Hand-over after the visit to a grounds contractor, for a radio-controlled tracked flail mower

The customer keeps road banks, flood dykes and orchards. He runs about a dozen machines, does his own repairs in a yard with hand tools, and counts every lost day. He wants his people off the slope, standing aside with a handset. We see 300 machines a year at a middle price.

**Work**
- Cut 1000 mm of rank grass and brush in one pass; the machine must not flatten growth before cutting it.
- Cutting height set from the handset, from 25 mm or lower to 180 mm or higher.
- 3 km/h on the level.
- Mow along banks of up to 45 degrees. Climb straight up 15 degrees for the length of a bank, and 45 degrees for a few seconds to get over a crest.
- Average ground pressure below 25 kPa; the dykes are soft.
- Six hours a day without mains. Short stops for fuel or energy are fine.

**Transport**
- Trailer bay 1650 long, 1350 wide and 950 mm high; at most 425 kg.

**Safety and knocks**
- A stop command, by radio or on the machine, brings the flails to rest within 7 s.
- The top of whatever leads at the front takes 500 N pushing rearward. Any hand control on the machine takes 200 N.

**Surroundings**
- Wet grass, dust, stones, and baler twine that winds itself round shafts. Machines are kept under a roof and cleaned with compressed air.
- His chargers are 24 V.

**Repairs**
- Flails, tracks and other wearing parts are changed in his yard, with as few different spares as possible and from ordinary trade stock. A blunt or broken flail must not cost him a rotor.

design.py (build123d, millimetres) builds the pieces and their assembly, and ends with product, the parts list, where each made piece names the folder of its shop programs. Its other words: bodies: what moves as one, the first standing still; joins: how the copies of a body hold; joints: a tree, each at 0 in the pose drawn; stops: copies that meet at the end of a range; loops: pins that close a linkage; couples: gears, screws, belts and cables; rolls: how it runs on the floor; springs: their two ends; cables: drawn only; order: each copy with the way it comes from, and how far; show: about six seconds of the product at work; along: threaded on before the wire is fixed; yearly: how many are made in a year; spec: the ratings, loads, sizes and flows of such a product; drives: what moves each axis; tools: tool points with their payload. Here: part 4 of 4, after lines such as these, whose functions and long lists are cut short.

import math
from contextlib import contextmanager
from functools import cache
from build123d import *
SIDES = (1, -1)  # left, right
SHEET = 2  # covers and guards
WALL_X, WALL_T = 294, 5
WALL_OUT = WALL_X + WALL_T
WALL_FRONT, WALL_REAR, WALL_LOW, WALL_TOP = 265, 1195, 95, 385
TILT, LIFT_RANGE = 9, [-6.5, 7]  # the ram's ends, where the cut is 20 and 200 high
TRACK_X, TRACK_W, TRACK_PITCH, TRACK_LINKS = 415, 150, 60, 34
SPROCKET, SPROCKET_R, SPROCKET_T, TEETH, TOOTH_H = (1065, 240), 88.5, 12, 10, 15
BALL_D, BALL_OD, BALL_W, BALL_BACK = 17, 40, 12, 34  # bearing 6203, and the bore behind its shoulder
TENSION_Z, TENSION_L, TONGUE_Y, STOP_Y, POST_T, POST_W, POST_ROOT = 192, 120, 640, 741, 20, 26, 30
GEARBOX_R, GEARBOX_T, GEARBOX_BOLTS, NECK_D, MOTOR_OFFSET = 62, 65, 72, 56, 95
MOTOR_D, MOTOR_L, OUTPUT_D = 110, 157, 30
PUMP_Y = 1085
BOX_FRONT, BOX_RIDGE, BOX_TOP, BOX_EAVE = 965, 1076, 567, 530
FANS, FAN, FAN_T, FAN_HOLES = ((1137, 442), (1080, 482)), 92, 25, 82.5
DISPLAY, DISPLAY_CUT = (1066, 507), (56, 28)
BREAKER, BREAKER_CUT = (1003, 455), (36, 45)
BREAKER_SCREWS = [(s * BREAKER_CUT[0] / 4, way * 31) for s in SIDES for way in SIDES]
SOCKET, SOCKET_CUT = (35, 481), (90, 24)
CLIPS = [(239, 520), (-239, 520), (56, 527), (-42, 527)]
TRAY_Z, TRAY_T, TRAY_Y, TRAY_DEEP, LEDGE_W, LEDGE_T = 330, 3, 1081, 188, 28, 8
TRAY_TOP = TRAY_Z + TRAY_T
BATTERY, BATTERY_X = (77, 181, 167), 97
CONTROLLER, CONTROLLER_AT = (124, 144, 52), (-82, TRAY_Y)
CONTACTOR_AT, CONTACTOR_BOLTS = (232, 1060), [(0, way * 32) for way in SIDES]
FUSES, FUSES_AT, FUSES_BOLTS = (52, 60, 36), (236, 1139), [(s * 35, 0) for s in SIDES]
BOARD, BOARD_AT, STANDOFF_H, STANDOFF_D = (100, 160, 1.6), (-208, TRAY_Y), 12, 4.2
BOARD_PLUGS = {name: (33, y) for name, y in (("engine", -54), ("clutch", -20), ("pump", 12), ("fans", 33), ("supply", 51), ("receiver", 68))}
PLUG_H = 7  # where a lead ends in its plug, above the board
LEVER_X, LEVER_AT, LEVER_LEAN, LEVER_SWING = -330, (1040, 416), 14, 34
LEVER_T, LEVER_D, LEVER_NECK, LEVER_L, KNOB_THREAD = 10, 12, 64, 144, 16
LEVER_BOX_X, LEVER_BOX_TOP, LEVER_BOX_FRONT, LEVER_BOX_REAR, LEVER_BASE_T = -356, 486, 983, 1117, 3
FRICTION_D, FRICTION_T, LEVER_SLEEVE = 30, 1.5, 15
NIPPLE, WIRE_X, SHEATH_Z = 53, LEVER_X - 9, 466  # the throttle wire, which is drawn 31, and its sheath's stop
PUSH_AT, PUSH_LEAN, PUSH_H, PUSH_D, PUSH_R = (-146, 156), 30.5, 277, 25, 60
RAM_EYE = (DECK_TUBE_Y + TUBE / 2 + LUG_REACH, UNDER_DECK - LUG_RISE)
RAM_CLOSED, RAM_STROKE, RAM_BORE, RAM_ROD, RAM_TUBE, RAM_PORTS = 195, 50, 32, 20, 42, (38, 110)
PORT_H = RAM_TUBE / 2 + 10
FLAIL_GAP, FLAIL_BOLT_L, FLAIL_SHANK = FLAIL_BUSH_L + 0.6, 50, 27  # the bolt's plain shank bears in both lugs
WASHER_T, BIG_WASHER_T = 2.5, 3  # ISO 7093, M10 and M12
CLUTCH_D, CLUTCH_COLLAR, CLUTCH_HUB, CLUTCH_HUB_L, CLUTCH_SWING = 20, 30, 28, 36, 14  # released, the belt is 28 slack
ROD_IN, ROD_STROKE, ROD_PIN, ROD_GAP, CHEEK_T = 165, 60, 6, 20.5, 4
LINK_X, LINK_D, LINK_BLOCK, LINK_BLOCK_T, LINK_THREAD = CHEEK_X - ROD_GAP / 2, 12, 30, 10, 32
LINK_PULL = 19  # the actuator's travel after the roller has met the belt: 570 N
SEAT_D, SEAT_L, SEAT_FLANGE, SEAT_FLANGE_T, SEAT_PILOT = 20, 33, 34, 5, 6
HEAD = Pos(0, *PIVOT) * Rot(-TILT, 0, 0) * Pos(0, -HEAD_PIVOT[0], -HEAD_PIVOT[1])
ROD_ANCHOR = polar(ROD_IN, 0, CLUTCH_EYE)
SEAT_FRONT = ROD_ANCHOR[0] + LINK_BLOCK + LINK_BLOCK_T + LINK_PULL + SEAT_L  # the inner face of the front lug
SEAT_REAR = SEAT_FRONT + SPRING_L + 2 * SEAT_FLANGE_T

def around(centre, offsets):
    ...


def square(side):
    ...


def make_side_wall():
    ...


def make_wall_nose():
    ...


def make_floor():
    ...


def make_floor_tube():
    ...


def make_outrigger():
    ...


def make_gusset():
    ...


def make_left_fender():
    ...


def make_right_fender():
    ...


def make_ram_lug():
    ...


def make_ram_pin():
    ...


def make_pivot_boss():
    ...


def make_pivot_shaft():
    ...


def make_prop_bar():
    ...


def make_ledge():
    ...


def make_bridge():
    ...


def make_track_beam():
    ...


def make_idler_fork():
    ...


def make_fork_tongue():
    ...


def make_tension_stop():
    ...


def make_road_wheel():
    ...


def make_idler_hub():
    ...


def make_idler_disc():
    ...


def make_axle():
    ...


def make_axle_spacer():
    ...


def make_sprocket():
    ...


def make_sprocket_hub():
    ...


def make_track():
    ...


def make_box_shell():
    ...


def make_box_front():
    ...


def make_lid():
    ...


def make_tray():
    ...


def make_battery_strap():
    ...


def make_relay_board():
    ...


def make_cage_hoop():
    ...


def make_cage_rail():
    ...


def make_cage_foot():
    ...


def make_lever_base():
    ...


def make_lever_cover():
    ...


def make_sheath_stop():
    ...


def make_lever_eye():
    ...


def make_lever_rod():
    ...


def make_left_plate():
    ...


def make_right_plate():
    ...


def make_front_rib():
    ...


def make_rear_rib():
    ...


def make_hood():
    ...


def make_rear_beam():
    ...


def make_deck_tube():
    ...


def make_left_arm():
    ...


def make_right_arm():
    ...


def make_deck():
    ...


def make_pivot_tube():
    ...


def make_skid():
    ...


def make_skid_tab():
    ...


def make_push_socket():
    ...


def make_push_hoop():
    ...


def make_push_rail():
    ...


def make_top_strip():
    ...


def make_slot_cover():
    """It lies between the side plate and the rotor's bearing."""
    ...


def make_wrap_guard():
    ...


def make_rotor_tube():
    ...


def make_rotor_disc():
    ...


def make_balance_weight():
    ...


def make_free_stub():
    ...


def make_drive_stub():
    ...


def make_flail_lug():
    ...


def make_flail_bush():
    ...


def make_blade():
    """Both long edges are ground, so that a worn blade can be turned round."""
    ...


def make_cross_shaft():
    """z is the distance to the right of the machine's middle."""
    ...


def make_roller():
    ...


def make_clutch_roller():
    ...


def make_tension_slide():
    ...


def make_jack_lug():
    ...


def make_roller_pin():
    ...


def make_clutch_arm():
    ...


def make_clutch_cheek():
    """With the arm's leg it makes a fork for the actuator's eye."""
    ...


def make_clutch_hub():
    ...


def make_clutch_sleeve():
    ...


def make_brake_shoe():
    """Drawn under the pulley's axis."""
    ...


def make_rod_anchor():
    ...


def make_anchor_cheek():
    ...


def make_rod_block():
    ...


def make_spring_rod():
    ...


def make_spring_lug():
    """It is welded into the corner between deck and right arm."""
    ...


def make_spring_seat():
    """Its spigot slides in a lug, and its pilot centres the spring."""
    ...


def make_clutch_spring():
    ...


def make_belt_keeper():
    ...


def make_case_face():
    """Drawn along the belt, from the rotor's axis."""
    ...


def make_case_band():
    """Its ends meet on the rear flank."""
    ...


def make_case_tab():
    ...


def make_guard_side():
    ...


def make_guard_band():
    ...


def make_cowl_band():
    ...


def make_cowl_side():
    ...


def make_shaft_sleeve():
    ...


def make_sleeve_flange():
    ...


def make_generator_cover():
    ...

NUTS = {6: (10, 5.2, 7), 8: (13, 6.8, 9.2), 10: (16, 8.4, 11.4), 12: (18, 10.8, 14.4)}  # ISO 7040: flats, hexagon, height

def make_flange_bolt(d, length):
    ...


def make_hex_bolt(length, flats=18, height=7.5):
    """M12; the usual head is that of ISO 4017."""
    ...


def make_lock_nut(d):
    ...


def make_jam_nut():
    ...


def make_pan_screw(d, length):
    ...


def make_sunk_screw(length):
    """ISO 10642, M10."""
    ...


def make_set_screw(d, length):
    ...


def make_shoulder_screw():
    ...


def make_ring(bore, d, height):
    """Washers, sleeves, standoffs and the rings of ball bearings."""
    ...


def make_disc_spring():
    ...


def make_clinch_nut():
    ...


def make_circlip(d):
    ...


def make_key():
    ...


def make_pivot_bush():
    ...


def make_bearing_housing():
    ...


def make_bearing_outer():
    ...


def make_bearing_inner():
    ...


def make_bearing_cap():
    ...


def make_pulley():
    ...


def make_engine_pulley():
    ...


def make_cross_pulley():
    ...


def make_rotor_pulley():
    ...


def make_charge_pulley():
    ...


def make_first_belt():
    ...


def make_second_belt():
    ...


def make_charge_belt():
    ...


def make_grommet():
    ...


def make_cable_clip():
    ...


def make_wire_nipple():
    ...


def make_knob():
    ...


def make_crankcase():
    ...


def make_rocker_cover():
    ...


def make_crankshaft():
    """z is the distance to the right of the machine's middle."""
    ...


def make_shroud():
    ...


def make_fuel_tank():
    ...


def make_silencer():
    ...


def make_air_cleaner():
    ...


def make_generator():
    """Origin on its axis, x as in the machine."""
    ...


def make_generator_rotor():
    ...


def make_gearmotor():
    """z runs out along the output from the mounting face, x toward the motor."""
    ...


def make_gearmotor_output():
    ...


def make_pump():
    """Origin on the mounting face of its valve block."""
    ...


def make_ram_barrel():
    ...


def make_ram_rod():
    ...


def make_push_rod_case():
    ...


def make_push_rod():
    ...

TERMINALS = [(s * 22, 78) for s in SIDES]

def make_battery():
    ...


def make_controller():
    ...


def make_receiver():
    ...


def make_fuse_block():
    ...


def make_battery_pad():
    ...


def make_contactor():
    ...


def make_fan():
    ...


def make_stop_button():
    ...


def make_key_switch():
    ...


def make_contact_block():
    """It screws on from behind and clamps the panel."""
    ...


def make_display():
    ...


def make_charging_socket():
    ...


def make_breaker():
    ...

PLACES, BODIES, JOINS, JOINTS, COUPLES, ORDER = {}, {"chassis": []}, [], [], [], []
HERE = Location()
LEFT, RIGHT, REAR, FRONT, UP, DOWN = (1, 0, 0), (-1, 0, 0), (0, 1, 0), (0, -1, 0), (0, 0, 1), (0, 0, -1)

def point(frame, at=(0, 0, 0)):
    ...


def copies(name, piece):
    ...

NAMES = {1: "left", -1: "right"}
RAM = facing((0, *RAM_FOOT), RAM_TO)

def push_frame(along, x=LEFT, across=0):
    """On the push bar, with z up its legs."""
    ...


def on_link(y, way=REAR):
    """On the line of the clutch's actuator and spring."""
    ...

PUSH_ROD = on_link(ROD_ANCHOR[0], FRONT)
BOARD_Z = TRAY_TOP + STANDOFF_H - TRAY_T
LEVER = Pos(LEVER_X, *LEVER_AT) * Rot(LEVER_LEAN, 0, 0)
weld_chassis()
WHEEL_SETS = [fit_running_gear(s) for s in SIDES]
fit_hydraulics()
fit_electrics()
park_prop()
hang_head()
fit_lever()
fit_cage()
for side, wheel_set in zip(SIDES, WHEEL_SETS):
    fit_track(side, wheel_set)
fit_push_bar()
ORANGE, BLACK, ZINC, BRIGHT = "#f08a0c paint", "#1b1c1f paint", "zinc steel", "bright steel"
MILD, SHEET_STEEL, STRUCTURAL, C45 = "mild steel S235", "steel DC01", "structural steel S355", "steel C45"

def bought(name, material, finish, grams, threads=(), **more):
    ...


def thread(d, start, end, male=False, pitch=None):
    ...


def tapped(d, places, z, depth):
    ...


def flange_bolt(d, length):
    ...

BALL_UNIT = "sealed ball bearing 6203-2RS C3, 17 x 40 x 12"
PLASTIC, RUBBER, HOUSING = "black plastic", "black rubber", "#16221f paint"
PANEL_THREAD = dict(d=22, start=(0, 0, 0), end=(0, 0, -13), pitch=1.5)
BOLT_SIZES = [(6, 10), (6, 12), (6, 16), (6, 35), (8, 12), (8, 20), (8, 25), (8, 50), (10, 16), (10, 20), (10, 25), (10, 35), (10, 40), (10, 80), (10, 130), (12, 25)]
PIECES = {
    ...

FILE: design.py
    "Ball bearing inner ring": bought(BALL_UNIT, "bearing steel 100Cr6", BRIGHT, 20),
    "Ball bearing outer ring": bought(BALL_UNIT, "bearing steel 100Cr6 with rubber seals", BRIGHT, 45),
    "Pivot bush": bought("flanged sintered bush 25 x 32 x 25, flange 39 x 3.5", "sintered bronze SINT-A50, oil-soaked", "bronze, brass-coloured", 61),
    "Battery": bought("sealed lead battery 12 V 20 Ah, 181 x 77 x 167", "ABS", PLASTIC, 5900),
    "Motor controller": bought("dual brushless motor controller 24 V, 2 x 40 A (100 A peak), regeneration limited to 29 V, brake outputs, fan-cooled", "aluminium", "aluminium", 1100),
    "Receiver": bought("radio receiver 2.4 GHz, 10 channels, S.BUS, 5 V, with an aerial on 400 of coaxial lead", "ABS", PLASTIC, 20),
    "Contactor": bought("DC contactor 200 A, coil 24 V 6 W", "PA6", PLASTIC, 350),
    "Fuse block": bought("covered blade fuse block 32 V, four separate ways, with fuses of 5, 10, 15 and 25 A", "PA6", PLASTIC, 110),
    "Battery pad": bought("self-adhesive EPDM foam strip 16 x 5, 150 long", "foam", RUBBER, 2),
    "Breaker": bought("DC circuit breaker 125 A, two poles, front mounting", "PA6", "white plastic", 260, tapped(4, BREAKER_SCREWS, 0, -14)),
    "Fan": bought("fan 92 x 25, 24 V 3 W, with threaded inserts", "PBT", PLASTIC, 90, tapped(4, square(FAN_HOLES), 0, -FAN_T)),
    "Stop button": bought("emergency stop button for a 22 mm hole, twist release", "PA6", "#d0201a plastic", 35, [thread(male=True, **PANEL_THREAD)]),
    "Key switch": bought("key switch operator for a 22 mm hole, with its key", "zinc", BLACK, 55, [thread(male=True, **PANEL_THREAD)]),
    "Contact block": bought("contact block, two poles 24 V 10 A, on a ring nut M22", "PA6", PLASTIC, 30, [thread(**PANEL_THREAD)]),
    "Charge display": bought("battery charge display 24 V, snap-in", "ABS", PLASTIC, 25),
    "Charging socket": bought("charging socket 24 V 10 A with fuse and flap, snap-in", "PA6", PLASTIC, 45),
    "Grommet": bought("rubber grommet for a 35 mm hole, 35 x 28, 2 mm panel", "rubber", RUBBER, 4),
    "Cable clip": bought("P-clip 18 mm, for M6", "steel", ZINC, 9),
    "Wire nipple": bought("swivel screw nipple 8 x 20 for a 2 mm throttle wire", "brass", "brass", 8),
    "Knob": bought("tapered handle 28 x 44, M12", "bakelite", PLASTIC, 25, tapped(LEVER_D, [(0, 0)], 0, KNOB_THREAD + 3)),
    "Key": bought("parallel key DIN6885 A 8 x 7 x 50, steel C45", C45, BRIGHT, 21),
    "Circlip 17": bought("shaft circlip DIN 471 17 x 1, groove 16.2 x 1.1", "spring steel", "blackened steel", 1, flexible=True),
    "Shoulder screw": bought("shoulder screw 6 x 25, M5, ISO 7379, 12.9", "steel, class 12.9", "blackened steel", 9, [thread(5, (0, 0, 0), (0, 0, -9.5), True)]),
    "Washer M10": bought("large or penny washer ISO7093 M10, 30 x 2.5, zinc steel", "steel", ZINC, 12),
    "Washer M12": bought("large or penny washer ISO7093 M12, 37 x 3, zinc steel", "steel", ZINC, 22),
    "Washer M8": bought("mudguard washer M8, 8.4 x 30 x 1.5, zinc steel", "steel", ZINC, 8),
    "Friction washer": bought("nylon washer M8, 8.4 x 30 x 1.5", "PA6", "white plastic", 1),
    "Disc spring": bought("disc spring DIN 2093 A, 16 x 8.2 x 0.9, 1010 N", "spring steel 51CrV4", "phosphated, dark grey", 1.05),
    "Flail bolt": bought("hex bolt M12 x 50 with a plain shank of 27, class 10.9, EN 14399-4", "steel, class 10.9", ZINC, 68,
                         [thread(12, (0, 0, -FLAIL_SHANK), (0, 0, -FLAIL_BOLT_L), True)]),
    "Lever sleeve": bought("round spacer M8 x 15, bore 8.4, outside 16, zinc steel", "steel", ZINC, 17),
    **{f"Flange bolt M{d}x{length}": flange_bolt(d, length) for d, length in BOLT_SIZES},
    **{f"Lock nut M{d}": {"bought": f"ISO7040 M{d}"} for d in NUTS},
    **{name: {"bought": standard} for name, standard in (
        ("Tension screw", "ISO4017 M12x120"), ("Jam nut", "ISO4032 M12"), ("Set screw", "ISO4026 M8x16"), ("Grub screw", "ISO4026 M6x6"),
        ("Board screw", "ISO7045 M3x6"), ("Panel screw", "ISO7045 M4x12"), ("Standoff", "STANDOFF M3x12"), ("Clinch nut", "CLINCH M6"),
        ("Bearing screw", "ISO10642 M10x40"), ("Skid screw", "ISO10642 M10x30"), ("Slide screw", "ISO10642 M10x25"))},
}




def route(d, body, *corners, frame=HERE):
    """Points and directions along straight runs that are joined by bends of 3.3 diameters."""
    spots = [Vector(point(frame, corner)) for corner in corners]
    ways = [(b - a).normalized() for a, b in zip(spots, spots[1:])]
    through = [(spots[0], ways[0])]
    for spot, before, after in zip(spots[1:], ways, ways[1:]):
        reach = 3.3 * d * math.tan(math.radians(before.get_angle(after)) / 2)
        through += [(spot - before * reach, before), (spot + after * reach, after)]
    return [[body, [round(v, 1) for v in spot], [round(v, 3) for v in way]] for spot, way in [*through, (spots[-1], ways[-1])]]


def cable(d, finish, fixed, body=None, moving=()):
    """It runs along the corners in the chassis, and then hangs free to those on a moving body, given in the frame of the head or the ram."""
    return {"d": d, "finish": finish, "through": route(d, "chassis", *fixed) + (route(d, body, *moving, frame=RAM if body == "ram barrel" else HEAD) if body else [])}


def plug(name, *onward):
    """Straight up from a plug of the relay board to the height of the next corner."""
    x, y = around(BOARD_AT, [BOARD_PLUGS[name]])[0]
    return [(x, y, BOARD_Z + BOARD[2] + PLUG_H), (x, y, onward[0][2]), *onward]


RED = "red rubber"
GAP_Y = (BOX_FRONT + SHEET + TRAY_Y - TRAY_DEEP / 2 - TRAY_T) / 2  # the leads of motors, pump and clutch drop between the front wall and the tray
POLE_Y, POLE_Z = TRAY_Y - TERMINALS[0][1], TRAY_TOP + BATTERY[2] + 8
PLUS_24, LINK, PLUS_12, MINUS = [BATTERY_X + s * BATTERY[0] / 2 + x for s in SIDES for x, _ in TERMINALS]
STUD_Y, STUD_Z = CONTROLLER_AT[1] - 58, TRAY_TOP + CONTROLLER[2] + 12
LEFT_OUT, BUS_PLUS, BUS_MINUS, RIGHT_OUT = [CONTROLLER_AT[0] + x for x in (42, 14, -14, -42)]
LIVE_STUD, SWITCHED_STUD = [(CONTACTOR_AT[0] + s * 11, CONTACTOR_AT[1], TRAY_TOP + 60) for s in SIDES]
BLOCK_X, MOTOR_END = WALL_OUT - SHEET - 42, WALL_X - GEARBOX_T - MOTOR_L
CLIP_EYE, UPPER_EYE = [(BOX_FRONT + SHEET + 11, z - 20) for _, z in CLIPS[1:3]]
MAIN_Y, CHARGE_Y = [BREAKER[0] + way * BREAKER_CUT[0] / 4 for way in SIDES]
FUSE_Z, REAR_GAP_Y = TRAY_TOP + FUSES[2], (WALL_REAR + TRAY_Y + TRAY_DEEP / 2 + TRAY_T) / 2
PUMP_WAY, STANDBY_WAY, CONTROL_WAY, SOCKET_WAY = [FUSES_AT[0] + (k - 1.5) * FUSES[0] / 4 for k in range(4)]
FUSE_OUT, FUSE_IN = [FUSES_AT[1] + way * 22 for way in SIDES]

# Rails
#   24 V main: two 12 V 20 Ah batteries in series, one pole of the 125 A breaker, contactor 200 A, 16 mm2.
#   Generator, 28 V 54 A with its own 70 A fuse: through the breaker's other pole to the batteries; it returns through its strap and the
#              engine's earth lead. With the breaker off or tripped, neither generator nor batteries reach a load, and the engine stops.
#   From the contactor's battery stud: the 24 V starter (60 A, 16 mm2), and fuses of 10 A (control), 5 A (standby) and 15 A (charging socket).
#   From its switched stud: the motor controller, and a fuse of 25 A for the pump's motor.
#   24 V control, 6 A: key switch, stop button, then the contactor's coil and the relay board (fuse 7.5 A, surge clamp).
#   24 V standby, 3 A: past key and stop button to the rest contact of K3. It can only release the clutch.
#   5 V, 40 mA: the relay board's regulator, to its processor, its tilt sensor and the receiver.
# Loads
#   Track motors, 40 A and 100 A peak: the controller's two outputs, 3 x 6 mm2 each. Their Hall sensors and spring brakes
#              (24 V 0.6 A): the controller's sensor inputs and brake outputs, one 7-core lead each.
#   Pump motor, 15 A: fuse block and the controller's minus stud, 2.5 mm2. Its two valve coils, 1 A: relays K1 and K2; its relay, 0.2 A:
#              a diode from each of them. Plug "pump".
#   Clutch actuator, 3 A, plug "clutch": K3 and K4 together pull it in; at rest they run it out, which releases the belt and brakes the rotor.
#              Its signal contact, made when it is right out, feeds the starter's relay K5 and tells the processor that it may give ignition.
#   Starter solenoid and ignition: K5 and K6, plug "engine". Fans and display: plug "fans".
#   Receiver: plug "receiver"; its aerial ends outside the steel box. From the same plug the processor passes the track commands on to the
#              controller's signal input, less those that would take the machine nose-down past the tilt sensor's limit.
#   Stop button: opens the contactor, so track motors and pump lose power and the brakes close, and drops the board, so K6 earths
#              the ignition and the clutch lets go. Both switches are wired at their contact blocks.
CABLES = [
    cable(8, RUBBER, [(LINK, POLE_Y, POLE_Z), (PLUS_12, POLE_Y, POLE_Z)]),
    cable(8, RED, [(PLUS_24, POLE_Y, POLE_Z), (215, MAIN_Y, 535), (268, MAIN_Y, 535), (268, MAIN_Y, BREAKER[1] + 40)]),
    cable(8, RED, [(268, MAIN_Y, BREAKER[1] - 40), (268, MAIN_Y, 382), LIVE_STUD]),
    cable(8, RED, [(PLUS_24, POLE_Y, POLE_Z), (185, CHARGE_Y, 548), (275, CHARGE_Y, 548), (275, CHARGE_Y, BREAKER[1] + 40)]),
    cable(6, RED, [LIVE_STUD, (SOCKET_WAY, 1075, 412), (SOCKET_WAY, FUSE_IN, 412), (SOCKET_WAY, FUSE_IN, FUSE_Z)]),
    cable(4, RED, [(SOCKET_WAY, FUSE_IN, FUSE_Z + 2), (STANDBY_WAY, FUSE_IN, FUSE_Z + 2)]),
    cable(8, RED, [SWITCHED_STUD, (*SWITCHED_STUD[:2], 445), (205, GAP_Y, 445), (-10, GAP_Y, 445), (BUS_PLUS, STUD_Y, 445), (BUS_PLUS, STUD_Y, STUD_Z)]),
    cable(8, RUBBER, [(MINUS, POLE_Y, POLE_Z), (-20, POLE_Y, POLE_Z), (BUS_MINUS, STUD_Y, 470), (BUS_MINUS, STUD_Y, STUD_Z)]),
    # track motors: phases, then Hall sensors and brakes
    cable(10, RUBBER, [(LEFT_OUT, STUD_Y - 8, STUD_Z - 6), (LEFT_OUT, GAP_Y, STUD_Z - 6), (LEFT_OUT, GAP_Y, 260), (MOTOR_END, GAP_Y, 260)]),
    cable(10, RUBBER, [(RIGHT_OUT, STUD_Y - 8, STUD_Z - 6), (RIGHT_OUT, GAP_Y, STUD_Z - 6), (RIGHT_OUT, GAP_Y, SPROCKET[1] + MOTOR_D / 2)]),
    cable(5, RUBBER, [(-28, 1009, 370), (-28, GAP_Y, 370), (-28, GAP_Y, 275), (MOTOR_END, GAP_Y, 275)]),
    cable(5, RUBBER, [(-105, 1009, 370), (-105, GAP_Y, 370), (-105, GAP_Y, SPROCKET[1] + 48)]),
    # pump: fuse, plus, minus, valves and relay
    cable(5, RED, [SWITCHED_STUD, (PUMP_WAY, 1075, 405), (PUMP_WAY, FUSE_IN, 405), (PUMP_WAY, FUSE_IN, FUSE_Z)]),
    cable(5, RED, [(PUMP_WAY, FUSE_OUT, FUSE_Z), (PUMP_WAY, FUSE_OUT, 392), (190, REAR_GAP_Y, 392), (170, REAR_GAP_Y, 310), (-66, REAR_GAP_Y, 310), (-66, 1165, 244),
                   (-66, PUMP_Y + 41, 244)]),
    cable(5, RUBBER, [(BUS_MINUS + 8, STUD_Y - 8, STUD_Z - 6), (-82, GAP_Y, STUD_Z - 6), (-82, GAP_Y, 316), (-82, 1160, 316), (-82, 1160, 244), (-82, PUMP_Y + 41, 244)]),
    cable(5, RUBBER, plug("pump", (-150, 1060, 410), (-150, GAP_Y, 410), (-150, GAP_Y, 318), (-150, 1100, 318), (-18, 1148, 318), (-18, 1148, 277))),
    # control circuit
    cable(4, RED, [(CONTROL_WAY, FUSE_OUT, FUSE_Z), (246, FUSE_OUT, 445), (246, 1105, 445), (228, 1062, 452), (BLOCK_X, 1062, 452)]),
    cable(4, RED, [(BLOCK_X, 1074, 462), (228, 1074, 462), (228, 1129, 502), (BLOCK_X, 1129, 502)]),
    cable(4, RED, [(BLOCK_X, 1141, 502), (228, 1141, 502), (228, 1100, 372), (228, 1080.6, 372)]),
    cable(4, RUBBER, [(218, 1044, 372), (190, 1012, 372), (185, GAP_Y, 432), (-20, GAP_Y, 432), (BUS_MINUS + 7, STUD_Y - 5, 432), (BUS_MINUS + 7, STUD_Y - 5, STUD_Z)]),
    cable(5, RED, plug("supply", (-120, 1135, 514), (BLOCK_X, 1135, 514))),
    cable(4, RED, plug("supply", (-120, FUSE_OUT, 508), (STANDBY_WAY, FUSE_OUT, 508), (STANDBY_WAY, FUSE_OUT, FUSE_Z))),
    cable(4, RUBBER, plug("supply", (-130, 1060, 425), (BUS_MINUS - 6, STUD_Y + 4, 425), (BUS_MINUS - 6, STUD_Y + 4, STUD_Z))),
    cable(4, RUBBER, plug("fans", (-120, 1050, 516), (200, 1050, 516), (WALL_OUT - 20, *DISPLAY))),
    cable(4, RUBBER, plug("fans", (-130, *UPPER_EYE), (195, *UPPER_EYE), (238, 1035, 432), (238, 1096, 432), (WALL_OUT - SHEET - FAN_T, 1096, 432))),
    cable(4, RUBBER, plug("fans", (-200, *CLIP_EYE), (-284, *CLIP_EYE), (-284, FANS[1][0] - FAN / 2, CLIP_EYE[1]))),
    cable(4, RUBBER, plug("receiver", (CONTROLLER_AT[0] - 24, 1138, 393))),
    cable(3, RUBBER, plug("receiver", (-32, 1149, 408), (-32, 1105, 408), (-32, 1105, TRAY_TOP + CONTROLLER[2]))),
    cable(2, RUBBER, [(CONTROLLER_AT[0], 1133, 400), (CONTROLLER_AT[0], 1133, 440), (-72, 1010, 516), (-72, 945, 516), (-72, 945, 560)]),  # aerial
    # charging socket
    cable(4, RED, [(SOCKET[0] + SOCKET_CUT[0] / 2, GAP_Y, SOCKET[1]), (150, GAP_Y, SOCKET[1]), (215, *CLIP_EYE), (287, *CLIP_EYE), (287, CLIP_EYE[0], 364),
                   (287, FUSE_OUT, 364), (280, FUSE_OUT, 389), (SOCKET_WAY, FUSE_OUT, 389), (SOCKET_WAY, FUSE_OUT, FUSE_Z)]),
    cable(4, RUBBER, [(SOCKET[0] - SOCKET_CUT[0] / 2, GAP_Y, SOCKET[1]), (-32, GAP_Y, SOCKET[1]), (-32, 990, 520), (MINUS, POLE_Y, POLE_Z)]),
    # to the cradle: generator and its strap, starter, engine earth, engine loom, clutch actuator
    cable(8, RED, [(268, CHARGE_Y, BREAKER[1] - 40), (261, CHARGE_Y + 2, 378), (261, 935, 378), (245, 895, 330)], "head", [(215, 745, 131), (215, 470, 131), (150, 431, 160)]),
    {"d": 8, "finish": RUBBER, "through": route(8, "head", (10, 435, 170), (10, 478, 145), (10, 519, 172), frame=HEAD)},
    cable(8, RED, [LIVE_STUD, (245, 1030, 397), (249, 1000, 378), (249, 935, 378), (218, 912, 335)], "head", [(70, 800, 220), (0, 752, 245), (0, 752, 299)]),
    cable(8, RUBBER, [(MINUS, POLE_Y, POLE_Z), (-20, 1030, 520), (-85, 1030, 515), (-85, 935, 515), (-85, 935, 420)], "head", [(-60, 760, 208), (-60, 760, 240), (-60, 720, 240)]),
    cable(9, RUBBER, plug("engine", (-79, 1027, 527), (-79, 922, 527), (20, 922, 527), (50, 922, 410)), "head", [(148, 762, 250), (148, 762, 284)]),
    cable(5, RUBBER, plug("clutch", (-195, 1030, 400), (-195, GAP_Y, 400), (-195, GAP_Y, 312), (-195, 875, 312), (-145, 875, 170), (-145, 640, 147), (-145, 570, 147)),
          "push rod case", [(LINK_X + 48, ROD_ANCHOR[0] + 16, ROD_ANCHOR[1]), (LINK_X + 48, ROD_ANCHOR[0] - 14, ROD_ANCHOR[1])]),
    # throttle wire and its sheath, and the ram's two hoses
    {"d": 2, "finish": BRIGHT, "through": [["throttle", point(LEVER, (WIRE_X - LEVER_X, -4, NIPPLE)), FRONT], ["chassis", [WIRE_X, LEVER_BOX_FRONT, SHEATH_Z], FRONT]]},
    cable(6, RUBBER, [(WIRE_X, LEVER_BOX_FRONT, SHEATH_Z), (WIRE_X, 930, SHEATH_Z), (-272, 825, 392)], "head", [(-125, 728, 210), (-84, 705, 230)]),
    cable(12, RUBBER, [(16, PUMP_Y - 61, 212), (16, 900, 212), (16, 790, 150)], "ram barrel", [(4, 71, 14), (0, PORT_H + 22, RAM_PORTS[0]), (0, PORT_H, RAM_PORTS[0])]),
    cable(12, RUBBER, [(-16, PUMP_Y - 61, 212), (-16, 900, 190), (-16, 800, 160)], "ram barrel", [(-6, 76, 75), (0, PORT_H + 27, RAM_PORTS[1]), (0, PORT_H, RAM_PORTS[1])]),
]


if __name__ == "__main__":
    assembly = Compound(children=[
        *copies("Floor", make_floor()),  # Floor
        *copies("Floor tube", make_floor_tube()),  # Floor tube
        *copies("Ram lug", make_ram_lug()),  # Ram lug
        *copies("Side wall", make_side_wall()),  # Side wall
        *copies("Wall nose", make_wall_nose()),  # Wall nose
        *copies("Pivot boss", make_pivot_boss()),  # Pivot boss
        *copies("Ledge", make_ledge()),  # Ledge
        *copies("Outrigger", make_outrigger()),  # Outrigger
        *copies("Track beam", make_track_beam()),  # Track beam
        *copies("Gusset", make_gusset()),  # Gusset
        *copies("Tension stop", make_tension_stop()),  # Tension stop
        *copies("Left fender", make_left_fender()),  # Left fender
        *copies("Right fender", make_right_fender()),  # Right fender
        *copies("Box shell", make_box_shell()),  # Box shell
        *copies("Box front", make_box_front()),  # Box front
        *copies("Idler fork", make_idler_fork()),  # Idler fork
        *copies("Fork tongue", make_fork_tongue()),  # Fork tongue
        *copies("Jam nut", make_jam_nut()),  # Jam nut
        *copies("Tension screw", make_hex_bolt(TENSION_L)),  # Tension screw
        *copies("Idler hub", make_idler_hub()),  # Idler hub
        *copies("Idler disc", make_idler_disc()),  # Idler disc
        *copies("Axle", make_axle()),  # Axle
        *copies("Ball bearing inner ring", make_ring(BALL_D, 24.4, BALL_W)),  # Ball bearing inner ring
        *copies("Ball bearing outer ring", make_ring(24.9, BALL_OD, BALL_W)),  # Ball bearing outer ring
        *copies("Axle spacer", make_axle_spacer()),  # Axle spacer
        *copies("Flange bolt M10x130", make_flange_bolt(10, 130)),  # Flange bolt M10x130
        *copies("Flange bolt M10x20", make_flange_bolt(10, 20)),  # Flange bolt M10x20
        *copies("Road wheel", make_road_wheel()),  # Road wheel
        *copies("Gearmotor", make_gearmotor()),  # Gearmotor
        *copies("Gearmotor output", make_gearmotor_output()),  # Gearmotor output
        *copies("Flange bolt M10x25", make_flange_bolt(10, 25)),  # Flange bolt M10x25
        *copies("Key", make_key()),  # Key
        *copies("Sprocket hub", make_sprocket_hub()),  # Sprocket hub
        *copies("Sprocket", make_sprocket()),  # Sprocket
        *copies("Flange bolt M8x25", make_flange_bolt(8, 25)),  # Flange bolt M8x25
        *copies("Washer M12", make_ring(13, 37, BIG_WASHER_T)),  # Washer M12
        *copies("Flange bolt M12x25", make_flange_bolt(12, 25)),  # Flange bolt M12x25
        *copies("Bridge", make_bridge()),  # Bridge
        *copies("Pump", make_pump()),  # Pump
        *copies("Flange bolt M8x20", make_flange_bolt(8, 20)),  # Flange bolt M8x20
        *copies("Ram barrel", make_ram_barrel()),  # Ram barrel
        *copies("Ram rod", make_ram_rod()),  # Ram rod
        *copies("Ram pin", make_ram_pin()),  # Ram pin
        *copies("Flange bolt M10x16", make_flange_bolt(10, 16)),  # Flange bolt M10x16
        *copies("Tray", make_tray()),  # Tray
        *copies("Standoff", make_ring(3, STANDOFF_D, STANDOFF_H)),  # Standoff
        *copies("Clinch nut", make_clinch_nut()),  # Clinch nut
        *copies("Relay board", make_relay_board()),  # Relay board
        *copies("Board screw", make_pan_screw(3, 6)),  # Board screw
        *copies("Motor controller", make_controller()),  # Motor controller
        *copies("Receiver", make_receiver()),  # Receiver
        *copies("Contactor", make_contactor()),  # Contactor
        *copies("Fuse block", make_fuse_block()),  # Fuse block
        *copies("Flange bolt M6x10", make_flange_bolt(6, 10)),  # Flange bolt M6x10
        *copies("Battery pad", make_battery_pad()),  # Battery pad
        *copies("Battery", make_battery()),  # Battery
        *copies("Battery strap", make_battery_strap()),  # Battery strap
        *copies("Flange bolt M6x12", make_flange_bolt(6, 12)),  # Flange bolt M6x12
        *copies("Fan", make_fan()),  # Fan
        *copies("Panel screw", make_pan_screw(4, 12)),  # Panel screw
        *copies("Breaker", make_breaker()),  # Breaker
        *copies("Stop button", make_stop_button()),  # Stop button
        *copies("Contact block", make_contact_block()),  # Contact block
        *copies("Key switch", make_key_switch()),  # Key switch
        *copies("Charge display", make_display()),  # Charge display
        *copies("Charging socket", make_charging_socket()),  # Charging socket
        *copies("Grommet", make_grommet()),  # Grommet
        *copies("Cable clip", make_cable_clip()),  # Cable clip
        *copies("Flange bolt M6x16", make_flange_bolt(6, 16)),  # Flange bolt M6x16
        *copies("Lock nut M6", make_lock_nut(6)),  # Lock nut M6
        *copies("Lid", make_lid()),  # Lid
        *copies("Prop bar", make_prop_bar()),  # Prop bar
        *copies("Hood", make_hood()),  # Hood
        *copies("Rear beam", make_rear_beam()),  # Rear beam
        *copies("Left plate", make_left_plate()),  # Left plate
        *copies("Left arm", make_left_arm()),  # Left arm
        *copies("Deck", make_deck()),  # Deck
        *copies("Deck tube", make_deck_tube()),  # Deck tube
        *copies("Right arm", make_right_arm()),  # Right arm
        *copies("Right plate", make_right_plate()),  # Right plate
        *copies("Pivot tube", make_pivot_tube()),  # Pivot tube
        *copies("Spring lug", make_spring_lug()),  # Spring lug
        *copies("Front rib", make_front_rib()),  # Front rib
        *copies("Rear rib", make_rear_rib()),  # Rear rib
        *copies("Jack lug", make_jack_lug()),  # Jack lug
        *copies("Rod anchor", make_rod_anchor()),  # Rod anchor
        *copies("Anchor cheek", make_anchor_cheek()),  # Anchor cheek
        *copies("Rod block", make_rod_block()),  # Rod block
        *copies("Spring rod", make_spring_rod()),  # Spring rod
        *copies("Spring seat", make_spring_seat()),  # Spring seat
        *copies("Clutch spring", make_clutch_spring()),  # Clutch spring
        *copies("Push socket", make_push_socket()),  # Push socket
        *copies("Pivot bush", make_pivot_bush()),  # Pivot bush
        *copies("Washer M10", make_ring(10.5, 30, WASHER_T)),  # Washer M10
        *copies("Roller", make_roller()),  # Roller
        *copies("Clutch roller", make_clutch_roller()),  # Clutch roller
        *copies("Tension slide", make_tension_slide()),  # Tension slide
        *copies("Slide screw", make_sunk_screw(25)),  # Slide screw
        *copies("Roller pin", make_roller_pin()),  # Roller pin
        *copies("Circlip 17", make_circlip(BALL_D)),  # Circlip 17
        *copies("Bearing screw", make_sunk_screw(40)),  # Bearing screw
        *copies("Skid screw", make_sunk_screw(30)),  # Skid screw
        *copies("Rotor tube", make_rotor_tube()),  # Rotor tube
        *copies("Free stub", make_free_stub()),  # Free stub
        *copies("Rotor disc", make_rotor_disc()),  # Rotor disc
        *copies("Drive stub", make_drive_stub()),  # Drive stub
        *copies("Flail lug", make_flail_lug()),  # Flail lug
        *copies("Balance weight", make_balance_weight()),  # Balance weight
        *copies("Flail bush", make_flail_bush()),  # Flail bush
        *copies("Blade", make_blade()),  # Blade
        *copies("Flail bolt", make_hex_bolt(FLAIL_BOLT_L, 22, 8)),  # Flail bolt
        *copies("Lock nut M12", make_lock_nut(12)),  # Lock nut M12
        *copies("Slot cover", make_slot_cover()),  # Slot cover
        *copies("Wrap guard", make_wrap_guard()),  # Wrap guard
        *copies("Bearing housing", make_bearing_housing()),  # Bearing housing
        *copies("Bearing outer ring", make_bearing_outer()),  # Bearing outer ring
        *copies("Bearing inner ring", make_bearing_inner()),  # Bearing inner ring
        *copies("Lock nut M10", make_lock_nut(10)),  # Lock nut M10
        *copies("Grub screw", make_set_screw(6, 6)),  # Grub screw
        *copies("Bearing cap", make_bearing_cap()),  # Bearing cap
        *copies("Skid", make_skid()),  # Skid
        *copies("Skid tab", make_skid_tab()),  # Skid tab
        *copies("Flange bolt M10x35", make_flange_bolt(10, 35)),  # Flange bolt M10x35
        *copies("Sleeve flange", make_sleeve_flange()),  # Sleeve flange
        *copies("Shaft sleeve", make_shaft_sleeve()),  # Shaft sleeve
        *copies("Cross shaft", make_cross_shaft()),  # Cross shaft
        *copies("Flange bolt M10x40", make_flange_bolt(10, 40)),  # Flange bolt M10x40
        *copies("Pulley", make_pulley()),  # Pulley
        *copies("Cross pulley", make_cross_pulley()),  # Cross pulley
        *copies("Rotor pulley", make_rotor_pulley()),  # Rotor pulley
        *copies("Set screw", make_set_screw(8, 16)),  # Set screw
        *copies("Clutch hub", make_clutch_hub()),  # Clutch hub
        *copies("Clutch arm", make_clutch_arm()),  # Clutch arm
        *copies("Clutch cheek", make_clutch_cheek()),  # Clutch cheek
        *copies("Brake shoe", make_brake_shoe()),  # Brake shoe
        *copies("Clutch sleeve", make_clutch_sleeve()),  # Clutch sleeve
        *copies("Flange bolt M10x80", make_flange_bolt(10, 80)),  # Flange bolt M10x80
        *copies("Push rod case", make_push_rod_case()),  # Push rod case
        *copies("Push rod", make_push_rod()),  # Push rod
        *copies("Shoulder screw", make_shoulder_screw()),  # Shoulder screw
        *copies("Generator rotor", make_generator_rotor()),  # Generator rotor
        *copies("Generator", make_generator()),  # Generator
        *copies("Generator cover", make_generator_cover()),  # Generator cover
        *copies("Crankcase", make_crankcase()),  # Crankcase
        *copies("Rocker cover", make_rocker_cover()),  # Rocker cover
        *copies("Fan shroud", make_shroud()),  # Fan shroud
        *copies("Fuel tank", make_fuel_tank()),  # Fuel tank
        *copies("Silencer", make_silencer()),  # Silencer
        *copies("Air cleaner", make_air_cleaner()),  # Air cleaner
        *copies("Crankshaft", make_crankshaft()),  # Crankshaft
        *copies("Charge pulley", make_charge_pulley()),  # Charge pulley
        *copies("Engine pulley", make_engine_pulley()),  # Engine pulley
        *copies("Charge belt", make_charge_belt()),  # Charge belt
        *copies("First belt", make_first_belt()),  # First belt
        *copies("Second belt", make_second_belt()),  # Second belt
        *copies("Guard side", make_guard_side()),  # Guard side
        *copies("Belt keeper", make_belt_keeper()),  # Belt keeper
        *copies("Guard band", make_guard_band()),  # Guard band
        *copies("Cowl side", make_cowl_side()),  # Cowl side
        *copies("Cowl band", make_cowl_band()),  # Cowl band
        *copies("Top strip", make_top_strip()),  # Top strip
        *copies("Case face", make_case_face()),  # Case face
        *copies("Case band", make_case_band()),  # Case band
        *copies("Case tab", make_case_tab()),  # Case tab
        *copies("Flange bolt M8x12", make_flange_bolt(8, 12)),  # Flange bolt M8x12
        *copies("Pivot shaft", make_pivot_shaft()),  # Pivot shaft
        *copies("Lever base", make_lever_base()),  # Lever base
        *copies("Sheath stop", make_sheath_stop()),  # Sheath stop
        *copies("Friction washer", make_ring(8.4, FRICTION_D, FRICTION_T)),  # Friction washer
        *copies("Lever eye", make_lever_eye()),  # Lever eye
        *copies("Lever rod", make_lever_rod()),  # Lever rod
        *copies("Wire nipple", make_wire_nipple()),  # Wire nipple
        *copies("Washer M8", make_ring(8.4, FRICTION_D, FRICTION_T)),  # Washer M8
        *copies("Disc spring", make_disc_spring()),  # Disc spring
        *copies("Lever sleeve", make_ring(8.4, 16, LEVER_SLEEVE)),  # Lever sleeve
        *copies("Lever cover", make_lever_cover()),  # Lever cover
        *copies("Flange bolt M8x50", make_flange_bolt(8, 50)),  # Flange bolt M8x50
        *copies("Lock nut M8", make_lock_nut(8)),  # Lock nut M8
        *copies("Knob", make_knob()),  # Knob
        *copies("Cage rail", make_cage_rail()),  # Cage rail
        *copies("Cage hoop", make_cage_hoop()),  # Cage hoop
        *copies("Cage foot", make_cage_foot()),  # Cage foot
        *copies("Track", make_track()),  # Track
        *copies("Push hoop", make_push_hoop()),  # Push hoop
        *copies("Push rail", make_push_rail()),  # Push rail
        *copies("Flange bolt M6x35", make_flange_bolt(6, 35)),  # Flange bolt M6x35
    ])

product = {
    "name": "Radio-controlled tracked flail mower",
    "yearly": 300,
    "pieces": PIECES,
    "bodies": BODIES,
    "joins": JOINS,
    "joints": JOINTS,
    "couples": COUPLES,
    "loops": [
        {"between": ["ram rod", "head"], "at": point(HEAD, (0, *RAM_EYE)), "axis": LEFT},
        {"between": ["push rod", "clutch arm"], "at": point(PUSH_ROD, (0, 0, ROD_IN)), "axis": LEFT},
    ],
    "stops": [{"joint": "throttle", "at": at, "between": ["Lever rod-1", "Lever cover-1"]} for at in (0, LEVER_SWING)],
    "springs": [{"copy": "Clutch spring-1", "from": ["head", point(on_link(SEAT_FRONT + SEAT_FLANGE_T))], "to": ["spring rod", point(on_link(SEAT_REAR - SEAT_FLANGE_T))]}],
    "drives": [
        *[{"joint": f"{side} track", "by": [f"Gearmotor-{k}", f"Gearmotor output-{k}"], "rated": 73, "peak": 180, "speed": 600, "brake": True}
          for k, side in enumerate(NAMES.values(), 1)],
        # 100 and 120 bar on the shortest lever, 184; the pump's check valves hold the head and are listed as a brake
        {"joint": "lift", "by": ["Ram barrel-1", "Ram rod-1"], "rated": 1400, "peak": 1700, "speed": 2.5, "brake": True},
        {"joint": "engine", "by": ["Crankcase-1", "Crankshaft-1"], "rated": 31, "peak": 33, "speed": 21600},
        # 750 N on a lever of 115, where the spring asks 66 N m; the self-locking screw is listed as a brake
        {"joint": "clutch arm", "by": ["Push rod case-1", "Push rod-1"], "rated": 86, "peak": 86, "speed": 10, "brake": True},
    ],
    "tools": [{"on": "Rotor tube-1", "at": point(HEAD), "payload_kg": 0}],
    "cables": CABLES,
    "rolls": {"along": FRONT, "wheels": []},  # the tracks carry it, 600 for each turn of the sprockets; no wheel meets the ground
    "order": ORDER,
    "show": [
        {"move": {"engine": 675, "lift": LIFT_RANGE[0]}, "seconds": 1.2},
        {"move": {"engine": 2700, "left track": 360, "right track": 360, "roll": TEETH * TRACK_PITCH}, "seconds": 2.6, "steady": True},
        {"move": {"engine": 3600, "lift": LIFT_RANGE[1]}, "seconds": 1.4},
        {"move": {"spring rod": LINK_PULL, "clutch arm": CLUTCH_SWING, "throttle": LEVER_SWING}, "seconds": 0.8},
    ],
    "spec": {"grams": 375000, "size": [1200, 1500, 870], "volts": 24,
             "loads": [{"joint": "throttle", "newtons": 200}, {"on": "Push hoop-1", "newtons": 500, "way": REAR, "at": point(HEAD * push_frame(PUSH_H))}]},
}
